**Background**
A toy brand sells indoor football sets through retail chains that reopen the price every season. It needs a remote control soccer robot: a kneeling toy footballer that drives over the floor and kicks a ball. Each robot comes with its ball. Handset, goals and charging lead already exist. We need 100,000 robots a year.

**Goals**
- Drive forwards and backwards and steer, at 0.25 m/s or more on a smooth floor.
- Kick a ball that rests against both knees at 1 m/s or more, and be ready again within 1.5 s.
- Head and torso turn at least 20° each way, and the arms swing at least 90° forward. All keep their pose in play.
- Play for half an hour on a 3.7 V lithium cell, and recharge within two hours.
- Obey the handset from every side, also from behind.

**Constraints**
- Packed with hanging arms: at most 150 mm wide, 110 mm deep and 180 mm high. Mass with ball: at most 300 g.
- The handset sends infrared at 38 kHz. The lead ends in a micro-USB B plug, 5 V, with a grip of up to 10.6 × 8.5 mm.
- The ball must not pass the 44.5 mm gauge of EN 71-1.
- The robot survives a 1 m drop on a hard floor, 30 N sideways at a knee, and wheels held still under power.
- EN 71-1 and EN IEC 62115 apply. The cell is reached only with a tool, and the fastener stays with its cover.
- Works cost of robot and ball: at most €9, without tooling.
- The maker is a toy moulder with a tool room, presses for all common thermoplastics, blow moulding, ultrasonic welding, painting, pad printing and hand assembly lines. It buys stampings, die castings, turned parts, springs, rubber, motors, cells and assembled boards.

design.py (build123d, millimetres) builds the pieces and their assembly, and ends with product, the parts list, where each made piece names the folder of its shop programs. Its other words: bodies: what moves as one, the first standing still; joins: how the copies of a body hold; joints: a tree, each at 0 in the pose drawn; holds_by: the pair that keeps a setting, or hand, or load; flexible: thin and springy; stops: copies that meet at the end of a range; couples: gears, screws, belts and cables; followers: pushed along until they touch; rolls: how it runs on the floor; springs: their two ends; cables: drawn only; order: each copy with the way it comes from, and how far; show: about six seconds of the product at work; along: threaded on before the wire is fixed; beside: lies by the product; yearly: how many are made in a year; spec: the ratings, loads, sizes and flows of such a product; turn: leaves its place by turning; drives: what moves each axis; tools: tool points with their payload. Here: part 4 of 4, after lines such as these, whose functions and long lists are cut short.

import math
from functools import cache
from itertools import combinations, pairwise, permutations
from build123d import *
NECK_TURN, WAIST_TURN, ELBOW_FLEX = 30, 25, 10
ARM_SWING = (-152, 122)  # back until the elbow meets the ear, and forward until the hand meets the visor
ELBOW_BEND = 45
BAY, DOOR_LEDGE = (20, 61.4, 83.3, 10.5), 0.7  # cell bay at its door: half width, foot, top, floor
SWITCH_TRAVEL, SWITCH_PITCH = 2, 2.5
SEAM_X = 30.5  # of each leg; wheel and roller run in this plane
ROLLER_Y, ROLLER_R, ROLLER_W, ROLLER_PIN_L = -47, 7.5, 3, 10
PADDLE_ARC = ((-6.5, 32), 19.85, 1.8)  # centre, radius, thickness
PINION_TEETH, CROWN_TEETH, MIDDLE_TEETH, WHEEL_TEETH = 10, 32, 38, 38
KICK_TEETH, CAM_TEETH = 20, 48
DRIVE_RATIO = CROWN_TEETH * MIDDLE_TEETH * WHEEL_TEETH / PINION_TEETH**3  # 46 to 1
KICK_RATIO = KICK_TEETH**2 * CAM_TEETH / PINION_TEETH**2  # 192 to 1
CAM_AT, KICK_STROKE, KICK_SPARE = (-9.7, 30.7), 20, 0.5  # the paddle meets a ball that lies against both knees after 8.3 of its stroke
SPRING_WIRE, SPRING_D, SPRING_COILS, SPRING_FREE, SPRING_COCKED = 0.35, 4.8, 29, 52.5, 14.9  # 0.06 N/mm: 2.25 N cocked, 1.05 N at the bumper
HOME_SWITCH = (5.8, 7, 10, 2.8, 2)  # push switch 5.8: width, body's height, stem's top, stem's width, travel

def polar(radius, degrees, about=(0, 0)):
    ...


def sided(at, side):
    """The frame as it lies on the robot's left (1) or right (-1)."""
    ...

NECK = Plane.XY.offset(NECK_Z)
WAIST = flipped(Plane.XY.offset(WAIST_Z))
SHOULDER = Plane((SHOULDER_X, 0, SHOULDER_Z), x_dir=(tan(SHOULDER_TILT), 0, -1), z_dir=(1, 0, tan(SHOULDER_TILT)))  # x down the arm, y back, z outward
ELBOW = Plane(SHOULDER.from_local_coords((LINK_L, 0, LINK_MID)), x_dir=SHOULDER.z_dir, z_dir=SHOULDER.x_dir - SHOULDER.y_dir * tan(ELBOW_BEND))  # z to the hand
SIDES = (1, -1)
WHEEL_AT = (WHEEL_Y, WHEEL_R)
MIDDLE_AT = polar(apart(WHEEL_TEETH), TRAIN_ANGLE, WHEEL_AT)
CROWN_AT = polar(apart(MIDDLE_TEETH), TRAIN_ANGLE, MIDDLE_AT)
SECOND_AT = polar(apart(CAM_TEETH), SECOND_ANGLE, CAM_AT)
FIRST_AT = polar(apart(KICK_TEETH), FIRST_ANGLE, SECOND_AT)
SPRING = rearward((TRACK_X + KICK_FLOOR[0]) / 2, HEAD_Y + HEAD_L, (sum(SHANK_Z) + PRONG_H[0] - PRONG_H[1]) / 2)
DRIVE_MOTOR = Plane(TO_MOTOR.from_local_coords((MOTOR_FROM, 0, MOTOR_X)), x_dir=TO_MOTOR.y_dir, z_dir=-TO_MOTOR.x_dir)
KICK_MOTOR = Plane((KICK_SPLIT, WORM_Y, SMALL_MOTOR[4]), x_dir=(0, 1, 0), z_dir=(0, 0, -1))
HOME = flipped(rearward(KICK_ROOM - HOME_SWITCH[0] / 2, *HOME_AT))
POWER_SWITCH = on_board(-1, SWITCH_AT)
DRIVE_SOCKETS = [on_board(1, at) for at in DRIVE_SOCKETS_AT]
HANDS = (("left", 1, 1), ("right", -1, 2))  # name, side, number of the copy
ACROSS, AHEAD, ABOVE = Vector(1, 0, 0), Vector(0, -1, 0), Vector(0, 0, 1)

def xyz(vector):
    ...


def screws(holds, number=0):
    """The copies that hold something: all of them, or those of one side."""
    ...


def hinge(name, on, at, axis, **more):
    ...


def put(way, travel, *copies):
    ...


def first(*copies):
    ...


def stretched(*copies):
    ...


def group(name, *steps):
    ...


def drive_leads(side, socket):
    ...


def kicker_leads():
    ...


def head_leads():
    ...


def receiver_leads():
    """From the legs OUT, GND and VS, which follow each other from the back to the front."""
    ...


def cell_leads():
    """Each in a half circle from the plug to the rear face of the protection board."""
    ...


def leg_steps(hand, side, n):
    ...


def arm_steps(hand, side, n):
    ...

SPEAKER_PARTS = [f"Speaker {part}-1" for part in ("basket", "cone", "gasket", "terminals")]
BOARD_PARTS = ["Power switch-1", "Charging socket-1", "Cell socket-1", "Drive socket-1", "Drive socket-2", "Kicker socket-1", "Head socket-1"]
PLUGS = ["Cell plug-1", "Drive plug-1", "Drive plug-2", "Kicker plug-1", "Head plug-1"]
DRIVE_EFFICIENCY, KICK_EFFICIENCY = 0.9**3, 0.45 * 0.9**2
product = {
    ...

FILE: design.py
    "joins": [
        *([f"{hub}-{n}", f"{shaft}-{n}", "press"] for n in (1, 2) for hub, shaft in (("Pinion", "Drive motor shaft"), ("Wheel gear", "Axle"), ("Wheel", "Axle"))),
        *([f"Capacitor-{n}", f"Drive motor-{n}", "solder"] for n in (1, 2)),
        ["Worm-1", "Kick motor shaft-1", "press"],
        *([part, "Main board-1", "solder"] for part in BOARD_PARTS),
        *([plug, plug.replace("plug", "socket"), "press"] for plug in PLUGS),  # held by their friction locks, and pulled by hand
        ["Cell-1", "Cell tape-1", "glue"],  # the tape is self-adhesive on both sides, and peels off
        ["Cell tape-1", "Back-1", "glue"],
        ["Speaker gasket-1", "Helmet back-1", "glue"],
        ["Top receiver-1", "Crown-1", "glue"],
        ["Kick bumper-1", "Kicker cover-1", "glue"],
        ["Home switch-1", "Kicker lid-1", "snap"],
        ["Ball top-1", "Ball bottom-1", "weld"],  # by ultrasound
    ],

    "joints": [
        *(hinge(f"{hand} {name}", "base", (side * SEAM_X, *at), ACROSS) for hand, side, _ in HANDS
          for name, at in (("wheel", WHEEL_AT), ("middle gear", MIDDLE_AT), ("crown gear", CROWN_AT), ("roller", (ROLLER_Y, ROLLER_R)))),
        *(hinge(f"{hand} rotor", "base", sided(DRIVE_MOTOR, side).origin, DRIVE_MOTOR.z_dir * side) for hand, side, _ in HANDS),
        *(hinge(name, "base", (0, *at), ACROSS) for name, at in (("cam", CAM_AT), ("second gear", SECOND_AT), ("first gear", FIRST_AT))),
        hinge("kick rotor", "base", KICK_MOTOR.origin, -ABOVE),
        {"name": "kick", "type": "slide", "on": "base", "moves": "kick", "at": xyz(SPRING.origin), "axis": xyz(AHEAD), "range": [-KICK_SPARE, KICK_STROKE]},
        {"name": "home", "type": "slide", "on": "base", "moves": "home", "at": xyz(HOME.origin), "axis": xyz(AHEAD), "range": [-HOME_SWITCH[4], 0]},
        hinge("waist", "base", WAIST.origin, ABOVE, range=[-WAIST_TURN, WAIST_TURN], holds_by=["Large friction ring-1", "Hips front-1"],
              after={"left shoulder": 30, "right shoulder": 30}),  # hanging hands meet the thighs
        hinge("neck", "waist", NECK.origin, ABOVE, range=[-NECK_TURN, NECK_TURN], holds_by=["Large friction ring-2", "Helmet front-1"]),
        *(hinge(f"{hand} shoulder", "waist", sided(SHOULDER, side).origin, sided(SHOULDER, side).z_dir * -side, range=list(ARM_SWING),
                holds_by=[f"Shoulder friction ring-{n}", "Chest-1"]) for hand, side, n in HANDS),
        *(hinge(f"{hand} elbow", f"{hand} shoulder", sided(ELBOW, side).origin, sided(SHOULDER, side).z_dir * -side, range=[-ELBOW_BEND, ELBOW_FLEX],
                holds_by=[f"Elbow friction ring-{n}", f"{hand.capitalize()} forearm outer-1"]) for hand, side, n in HANDS),
        {"name": "power", "type": "slide", "on": "waist", "moves": "power", "at": xyz(POWER_SWITCH.origin), "axis": xyz(ACROSS), "range": [0, SWITCH_TRAVEL],
         "holds_by": ["Power switch-1", "Power switch lever-1"]},
    ],
    "couples": [
        *({"follows": f"{hand} {follows}", "drive": f"{hand} {drive}", "ratio": ratio, "between": [f"{small}-{n}", f"{large}-{n}"]} for hand, _, n in HANDS for follows, drive, ratio, small, large in (
            ("middle gear", "wheel", -WHEEL_TEETH / PINION_TEETH, "Middle gear", "Wheel gear"),
            ("crown gear", "middle gear", -MIDDLE_TEETH / PINION_TEETH, "Crown gear", "Middle gear"),
            ("rotor", "crown gear", CROWN_TEETH / PINION_TEETH, "Pinion", "Crown gear"))),
        {"follows": "second gear", "drive": "cam", "ratio": -CAM_TEETH / PINION_TEETH, "between": ["Kick gear-2", "Cam gear-1"]},
        {"follows": "first gear", "drive": "second gear", "ratio": -KICK_TEETH / PINION_TEETH, "between": ["Kick gear-1", "Kick gear-2"]},
        {"follows": "kick rotor", "drive": "first gear", "ratio": KICK_TEETH, "between": ["Worm-1", "Kick gear-1"]},
    ],
    "followers": [
        {"joint": "kick", "between": ["Kick plunger-1", "Cam gear-1"], "toward": 1},
        {"joint": "home", "between": ["Home switch plunger-1", "Cam gear-1"], "toward": 1},
    ],
    "stops": [{"joint": "kick", "at": KICK_STROKE, "between": ["Kick plunger-1", "Kick bumper-1"]}, {"joint": "kick", "at": -KICK_SPARE, "between": ["Kick plunger-1", "Kicker case-1"]}],
    "springs": [{"copy": "Kick spring-1", "from": ["base", xyz(SPRING.offset(SPRING_COCKED).origin)], "to": ["kick", xyz(SPRING.origin)]}],
    "rolls": {"along": xyz(AHEAD), "wheels": [[f"{hand} {name}", f"{piece}-{n}"] for hand, _, n in HANDS for name, piece in (("wheel", "Tyre"), ("roller", "Roller"))]},
    "drives": [
        # The motor gives 0.7 mN m at its best, and 0.8 mN m at the 0.5 A to which its driver limits it; the speed is without load.
        # An idle bridge lets its motor coast, so a robot that is pushed by hand loads its gears with friction only.
        # The controller ramps to full speed in 0.25 s, 1.5 m/s2; the knees would lift at 2.7
        *({"joint": f"{hand} wheel", "by": [f"Drive motor-{n}", f"Drive motor shaft-{n}"], "rated": round(0.0007 * DRIVE_RATIO * DRIVE_EFFICIENCY, 3),
           "peak": round(0.0008 * DRIVE_RATIO * DRIVE_EFFICIENCY, 3), "speed": round(6 * 13000 / DRIVE_RATIO)} for hand, _, n in HANDS),
        {"joint": "cam", "by": ["Kick motor-1", "Kick motor shaft-1"], "rated": round(0.0003 * KICK_RATIO * KICK_EFFICIENCY, 3),
         "peak": round(0.0013 * KICK_RATIO * KICK_EFFICIENCY, 3), "speed": round(6 * 15000 / KICK_RATIO)},
    ],
    # The paddle strikes the ball, which leaves at 1.3 m/s, and carries nothing
    "tools": [{"on": "Kick plunger-1", "at": [0, *polar(PADDLE_ARC[1], 220, PADDLE_ARC[0])], "payload_kg": 0.009}],
    # Supply rails
    #   VBUS  5 V, 0.3 A, from the charging socket to the TC4056A, which charges the cell with 0.26 A between 0 and 45 degrees C and lights the charging lamp
    #   VBAT  3.7 V from the cell through its protection board and a resettable fuse of 1.5 A at the socket, 0.8 A in play and 2 A with all motors stalled;
    #         red and black leads and the thermistor's white one, cell plug
    #   VCC   VBAT behind an SiS415DNT that the power switch turns on, and that VBUS turns off while the cell is charged; off, it cuts all drives
    # Loads and inputs
    #   drive motors   one bridge of the DRV8847 each, 0.3 A running and limited to 0.5 A; red and black leads through hip and waist, drive plugs
    #   kick motor     AO3400A with a flywheel diode and a resettable fuse of 0.35 A, 0.8 A at stall; red and black leads through the waist, kicker plug
    #   home switch    input of the ATtiny1614; green and white leads through the waist, kicker plug
    #   speaker        AO3400A through 4.7 ohm, 100 mA; blue leads through the neck, head plug
    #   eye board      VCC (red), LED signal (yellow), infrared receivers (green), ground (black), 60 mA; through the neck, head plug
    #   top receiver   beside the eye board's receiver on the same filtered supply (red), signal (green) and ground (black); leads to the eye board
    "cables": [*(wire for side, socket in zip(SIDES, DRIVE_SOCKETS) for wire in drive_leads(side, socket)), *kicker_leads(), *head_leads(), *receiver_leads(), *cell_leads()],
    # The robot is built lying in its two back halves. Leads have no steps of their own: they are threaded through the legs' spigots before they are soldered,
    # their plugs pass through the neck and the waist stem one by one when these already wear their rings, and go into the board while the chest is still off
    "order": [
        first("Hips back-1"),
        *(step for hand in HANDS for step in (leg_steps(*hand), put(AHEAD, 50, f"@{hand[0]} leg"))),
        group("kicker",
              first("Kicker lid-1"),
              put(-ACROSS, 20, "Home switch-1", "Home switch plunger-1"),
              put(-ACROSS, 25, "Kicker pin-1", "Kick gear pin-1", "Kick gear pin-2"),
              put(-ACROSS, 20, "Kick gear-1"),
              put(-ACROSS, 20, "Kick gear-2"),
              put(-ACROSS, 25, "Cam gear-1"),
              group("kick motor", first("Kick motor-1", "Kick motor shaft-1"), put(-ABOVE, 12, "Worm-1")),
              put(-ACROSS, 25, "@kick motor"),
              put(-ACROSS, 20, "Kicker case-1"),
              group("plunger", first("Kick plunger-1"), put(-AHEAD, 20, "Kick spring-1")),  # the spring slides onto its rod, and needs no hooking
              put(-ACROSS, 25, "@plunger"),
              group("kicker cover", first("Kicker cover-1"), put(ACROSS, 10, "Kick bumper-1")),
              put(-ACROSS, 15, "@kicker cover"),
              put(-ACROSS, 25, *screws("kicker"))),
        put(AHEAD, 90, "@kicker"),
        group("back",
              first("Back-1"),
              group("main board", first("Main board-1"), put(-AHEAD, 10, *BOARD_PARTS[:3], "Power switch lever-1"), put(AHEAD, 10, *BOARD_PARTS[3:])),
              put(AHEAD, 30, "@main board"),
              put(AHEAD, 20, *screws("main board")),
              group("waist stem", first("Waist stem-1"), stretched("Large friction ring-1")),
              put(AHEAD, 20, "@waist stem")),
        put(AHEAD, 85, "@back"),
        group("head",
              first("Helmet front-1"),
              put(-AHEAD, 35, "Visor rim-1"),
              put(-AHEAD, 35, "Visor-1"),
              group("eyes", first("Eye mask-1"), put(-AHEAD, 25, "Eye lens-1"), put(-AHEAD, 25, "Eye board-1"), put(-AHEAD, 25, *screws("eye board"))),
              put(-AHEAD, 35, "@eyes"),
              put(-AHEAD, 25, *screws("mask")),
              group("crown", first("Crown-1"), put(-ABOVE, 15, "Top receiver-1")),
              put(ABOVE, 25, "@crown"),
              put(-AHEAD, 20, "Ear-1", "Ear-2"),
              group("neck", first("Neck-1"), stretched("Large friction ring-2")),
              put(-AHEAD, 40, "@neck"),
              group("helmet back", first("Helmet back-1"), put(AHEAD, 40, *SPEAKER_PARTS)),
              put(-AHEAD, 45, "@helmet back"),
              put(-AHEAD, 45, *screws("jaw"), *screws("brow"))),
        put(AHEAD, 45, "@head"),
        *(step for hand in HANDS for step in (arm_steps(*hand), put(AHEAD, 45, f"@{hand[0]} arm"))),
        put(AHEAD, 25, *PLUGS[1:]),
        put(AHEAD, 60, "Chest-1"),
        put(AHEAD, 70, "Hips front-1"),
        put(-AHEAD, 40, *screws("torso"), *screws("hips")),
        put(-AHEAD, 20, "Cell tape-1"),
        put(-AHEAD, 20, "Cell-1"),
        put(-AHEAD, 20, "Cell plug-1"),
        {**first("Cell door-1"), "turn": {"at": [-BAY[0], 21.2, 0], "axis": xyz(ABOVE), "angle": 12}, "path": [[1.6, 0.7, 0], [0, 20, 0]]},
        put(-AHEAD, 15, "Door screw-1"),
        group("ball", first("Ball bottom-1"), put(ABOVE, 10, "Ball top-1")),
        put(ABOVE, 30, "@ball"),
    ],
    "beside": ["Ball top-1", "Ball bottom-1"],
    "show": [
        {"light": True, "seconds": 0.4},
        {"move": {"roll": 120, "left shoulder": 40, "right shoulder": -30}, "seconds": 1.4},
        {"move": {"cam": 360}, "seconds": 1.4, "steady": True},
        {"move": {"left shoulder": 85, "right shoulder": 85, "left elbow": -30, "right elbow": -30, "waist": 25, "neck": 20}, "seconds": 1},
        {"move": {"waist": -25, "neck": -20}, "seconds": 0.9},
        {"move": {"roll": 0, "left shoulder": 0, "right shoulder": 0, "left elbow": 0, "right elbow": 0, "waist": 0, "neck": 0}, "seconds": 1.2},
    ],
    # The mass is an estimate: 230 g for the robot and 9 g for its ball
    "spec": {"grams": 239, "size": [None, None, 160], "volts": 3.7, "run_hours": 0.5},
}
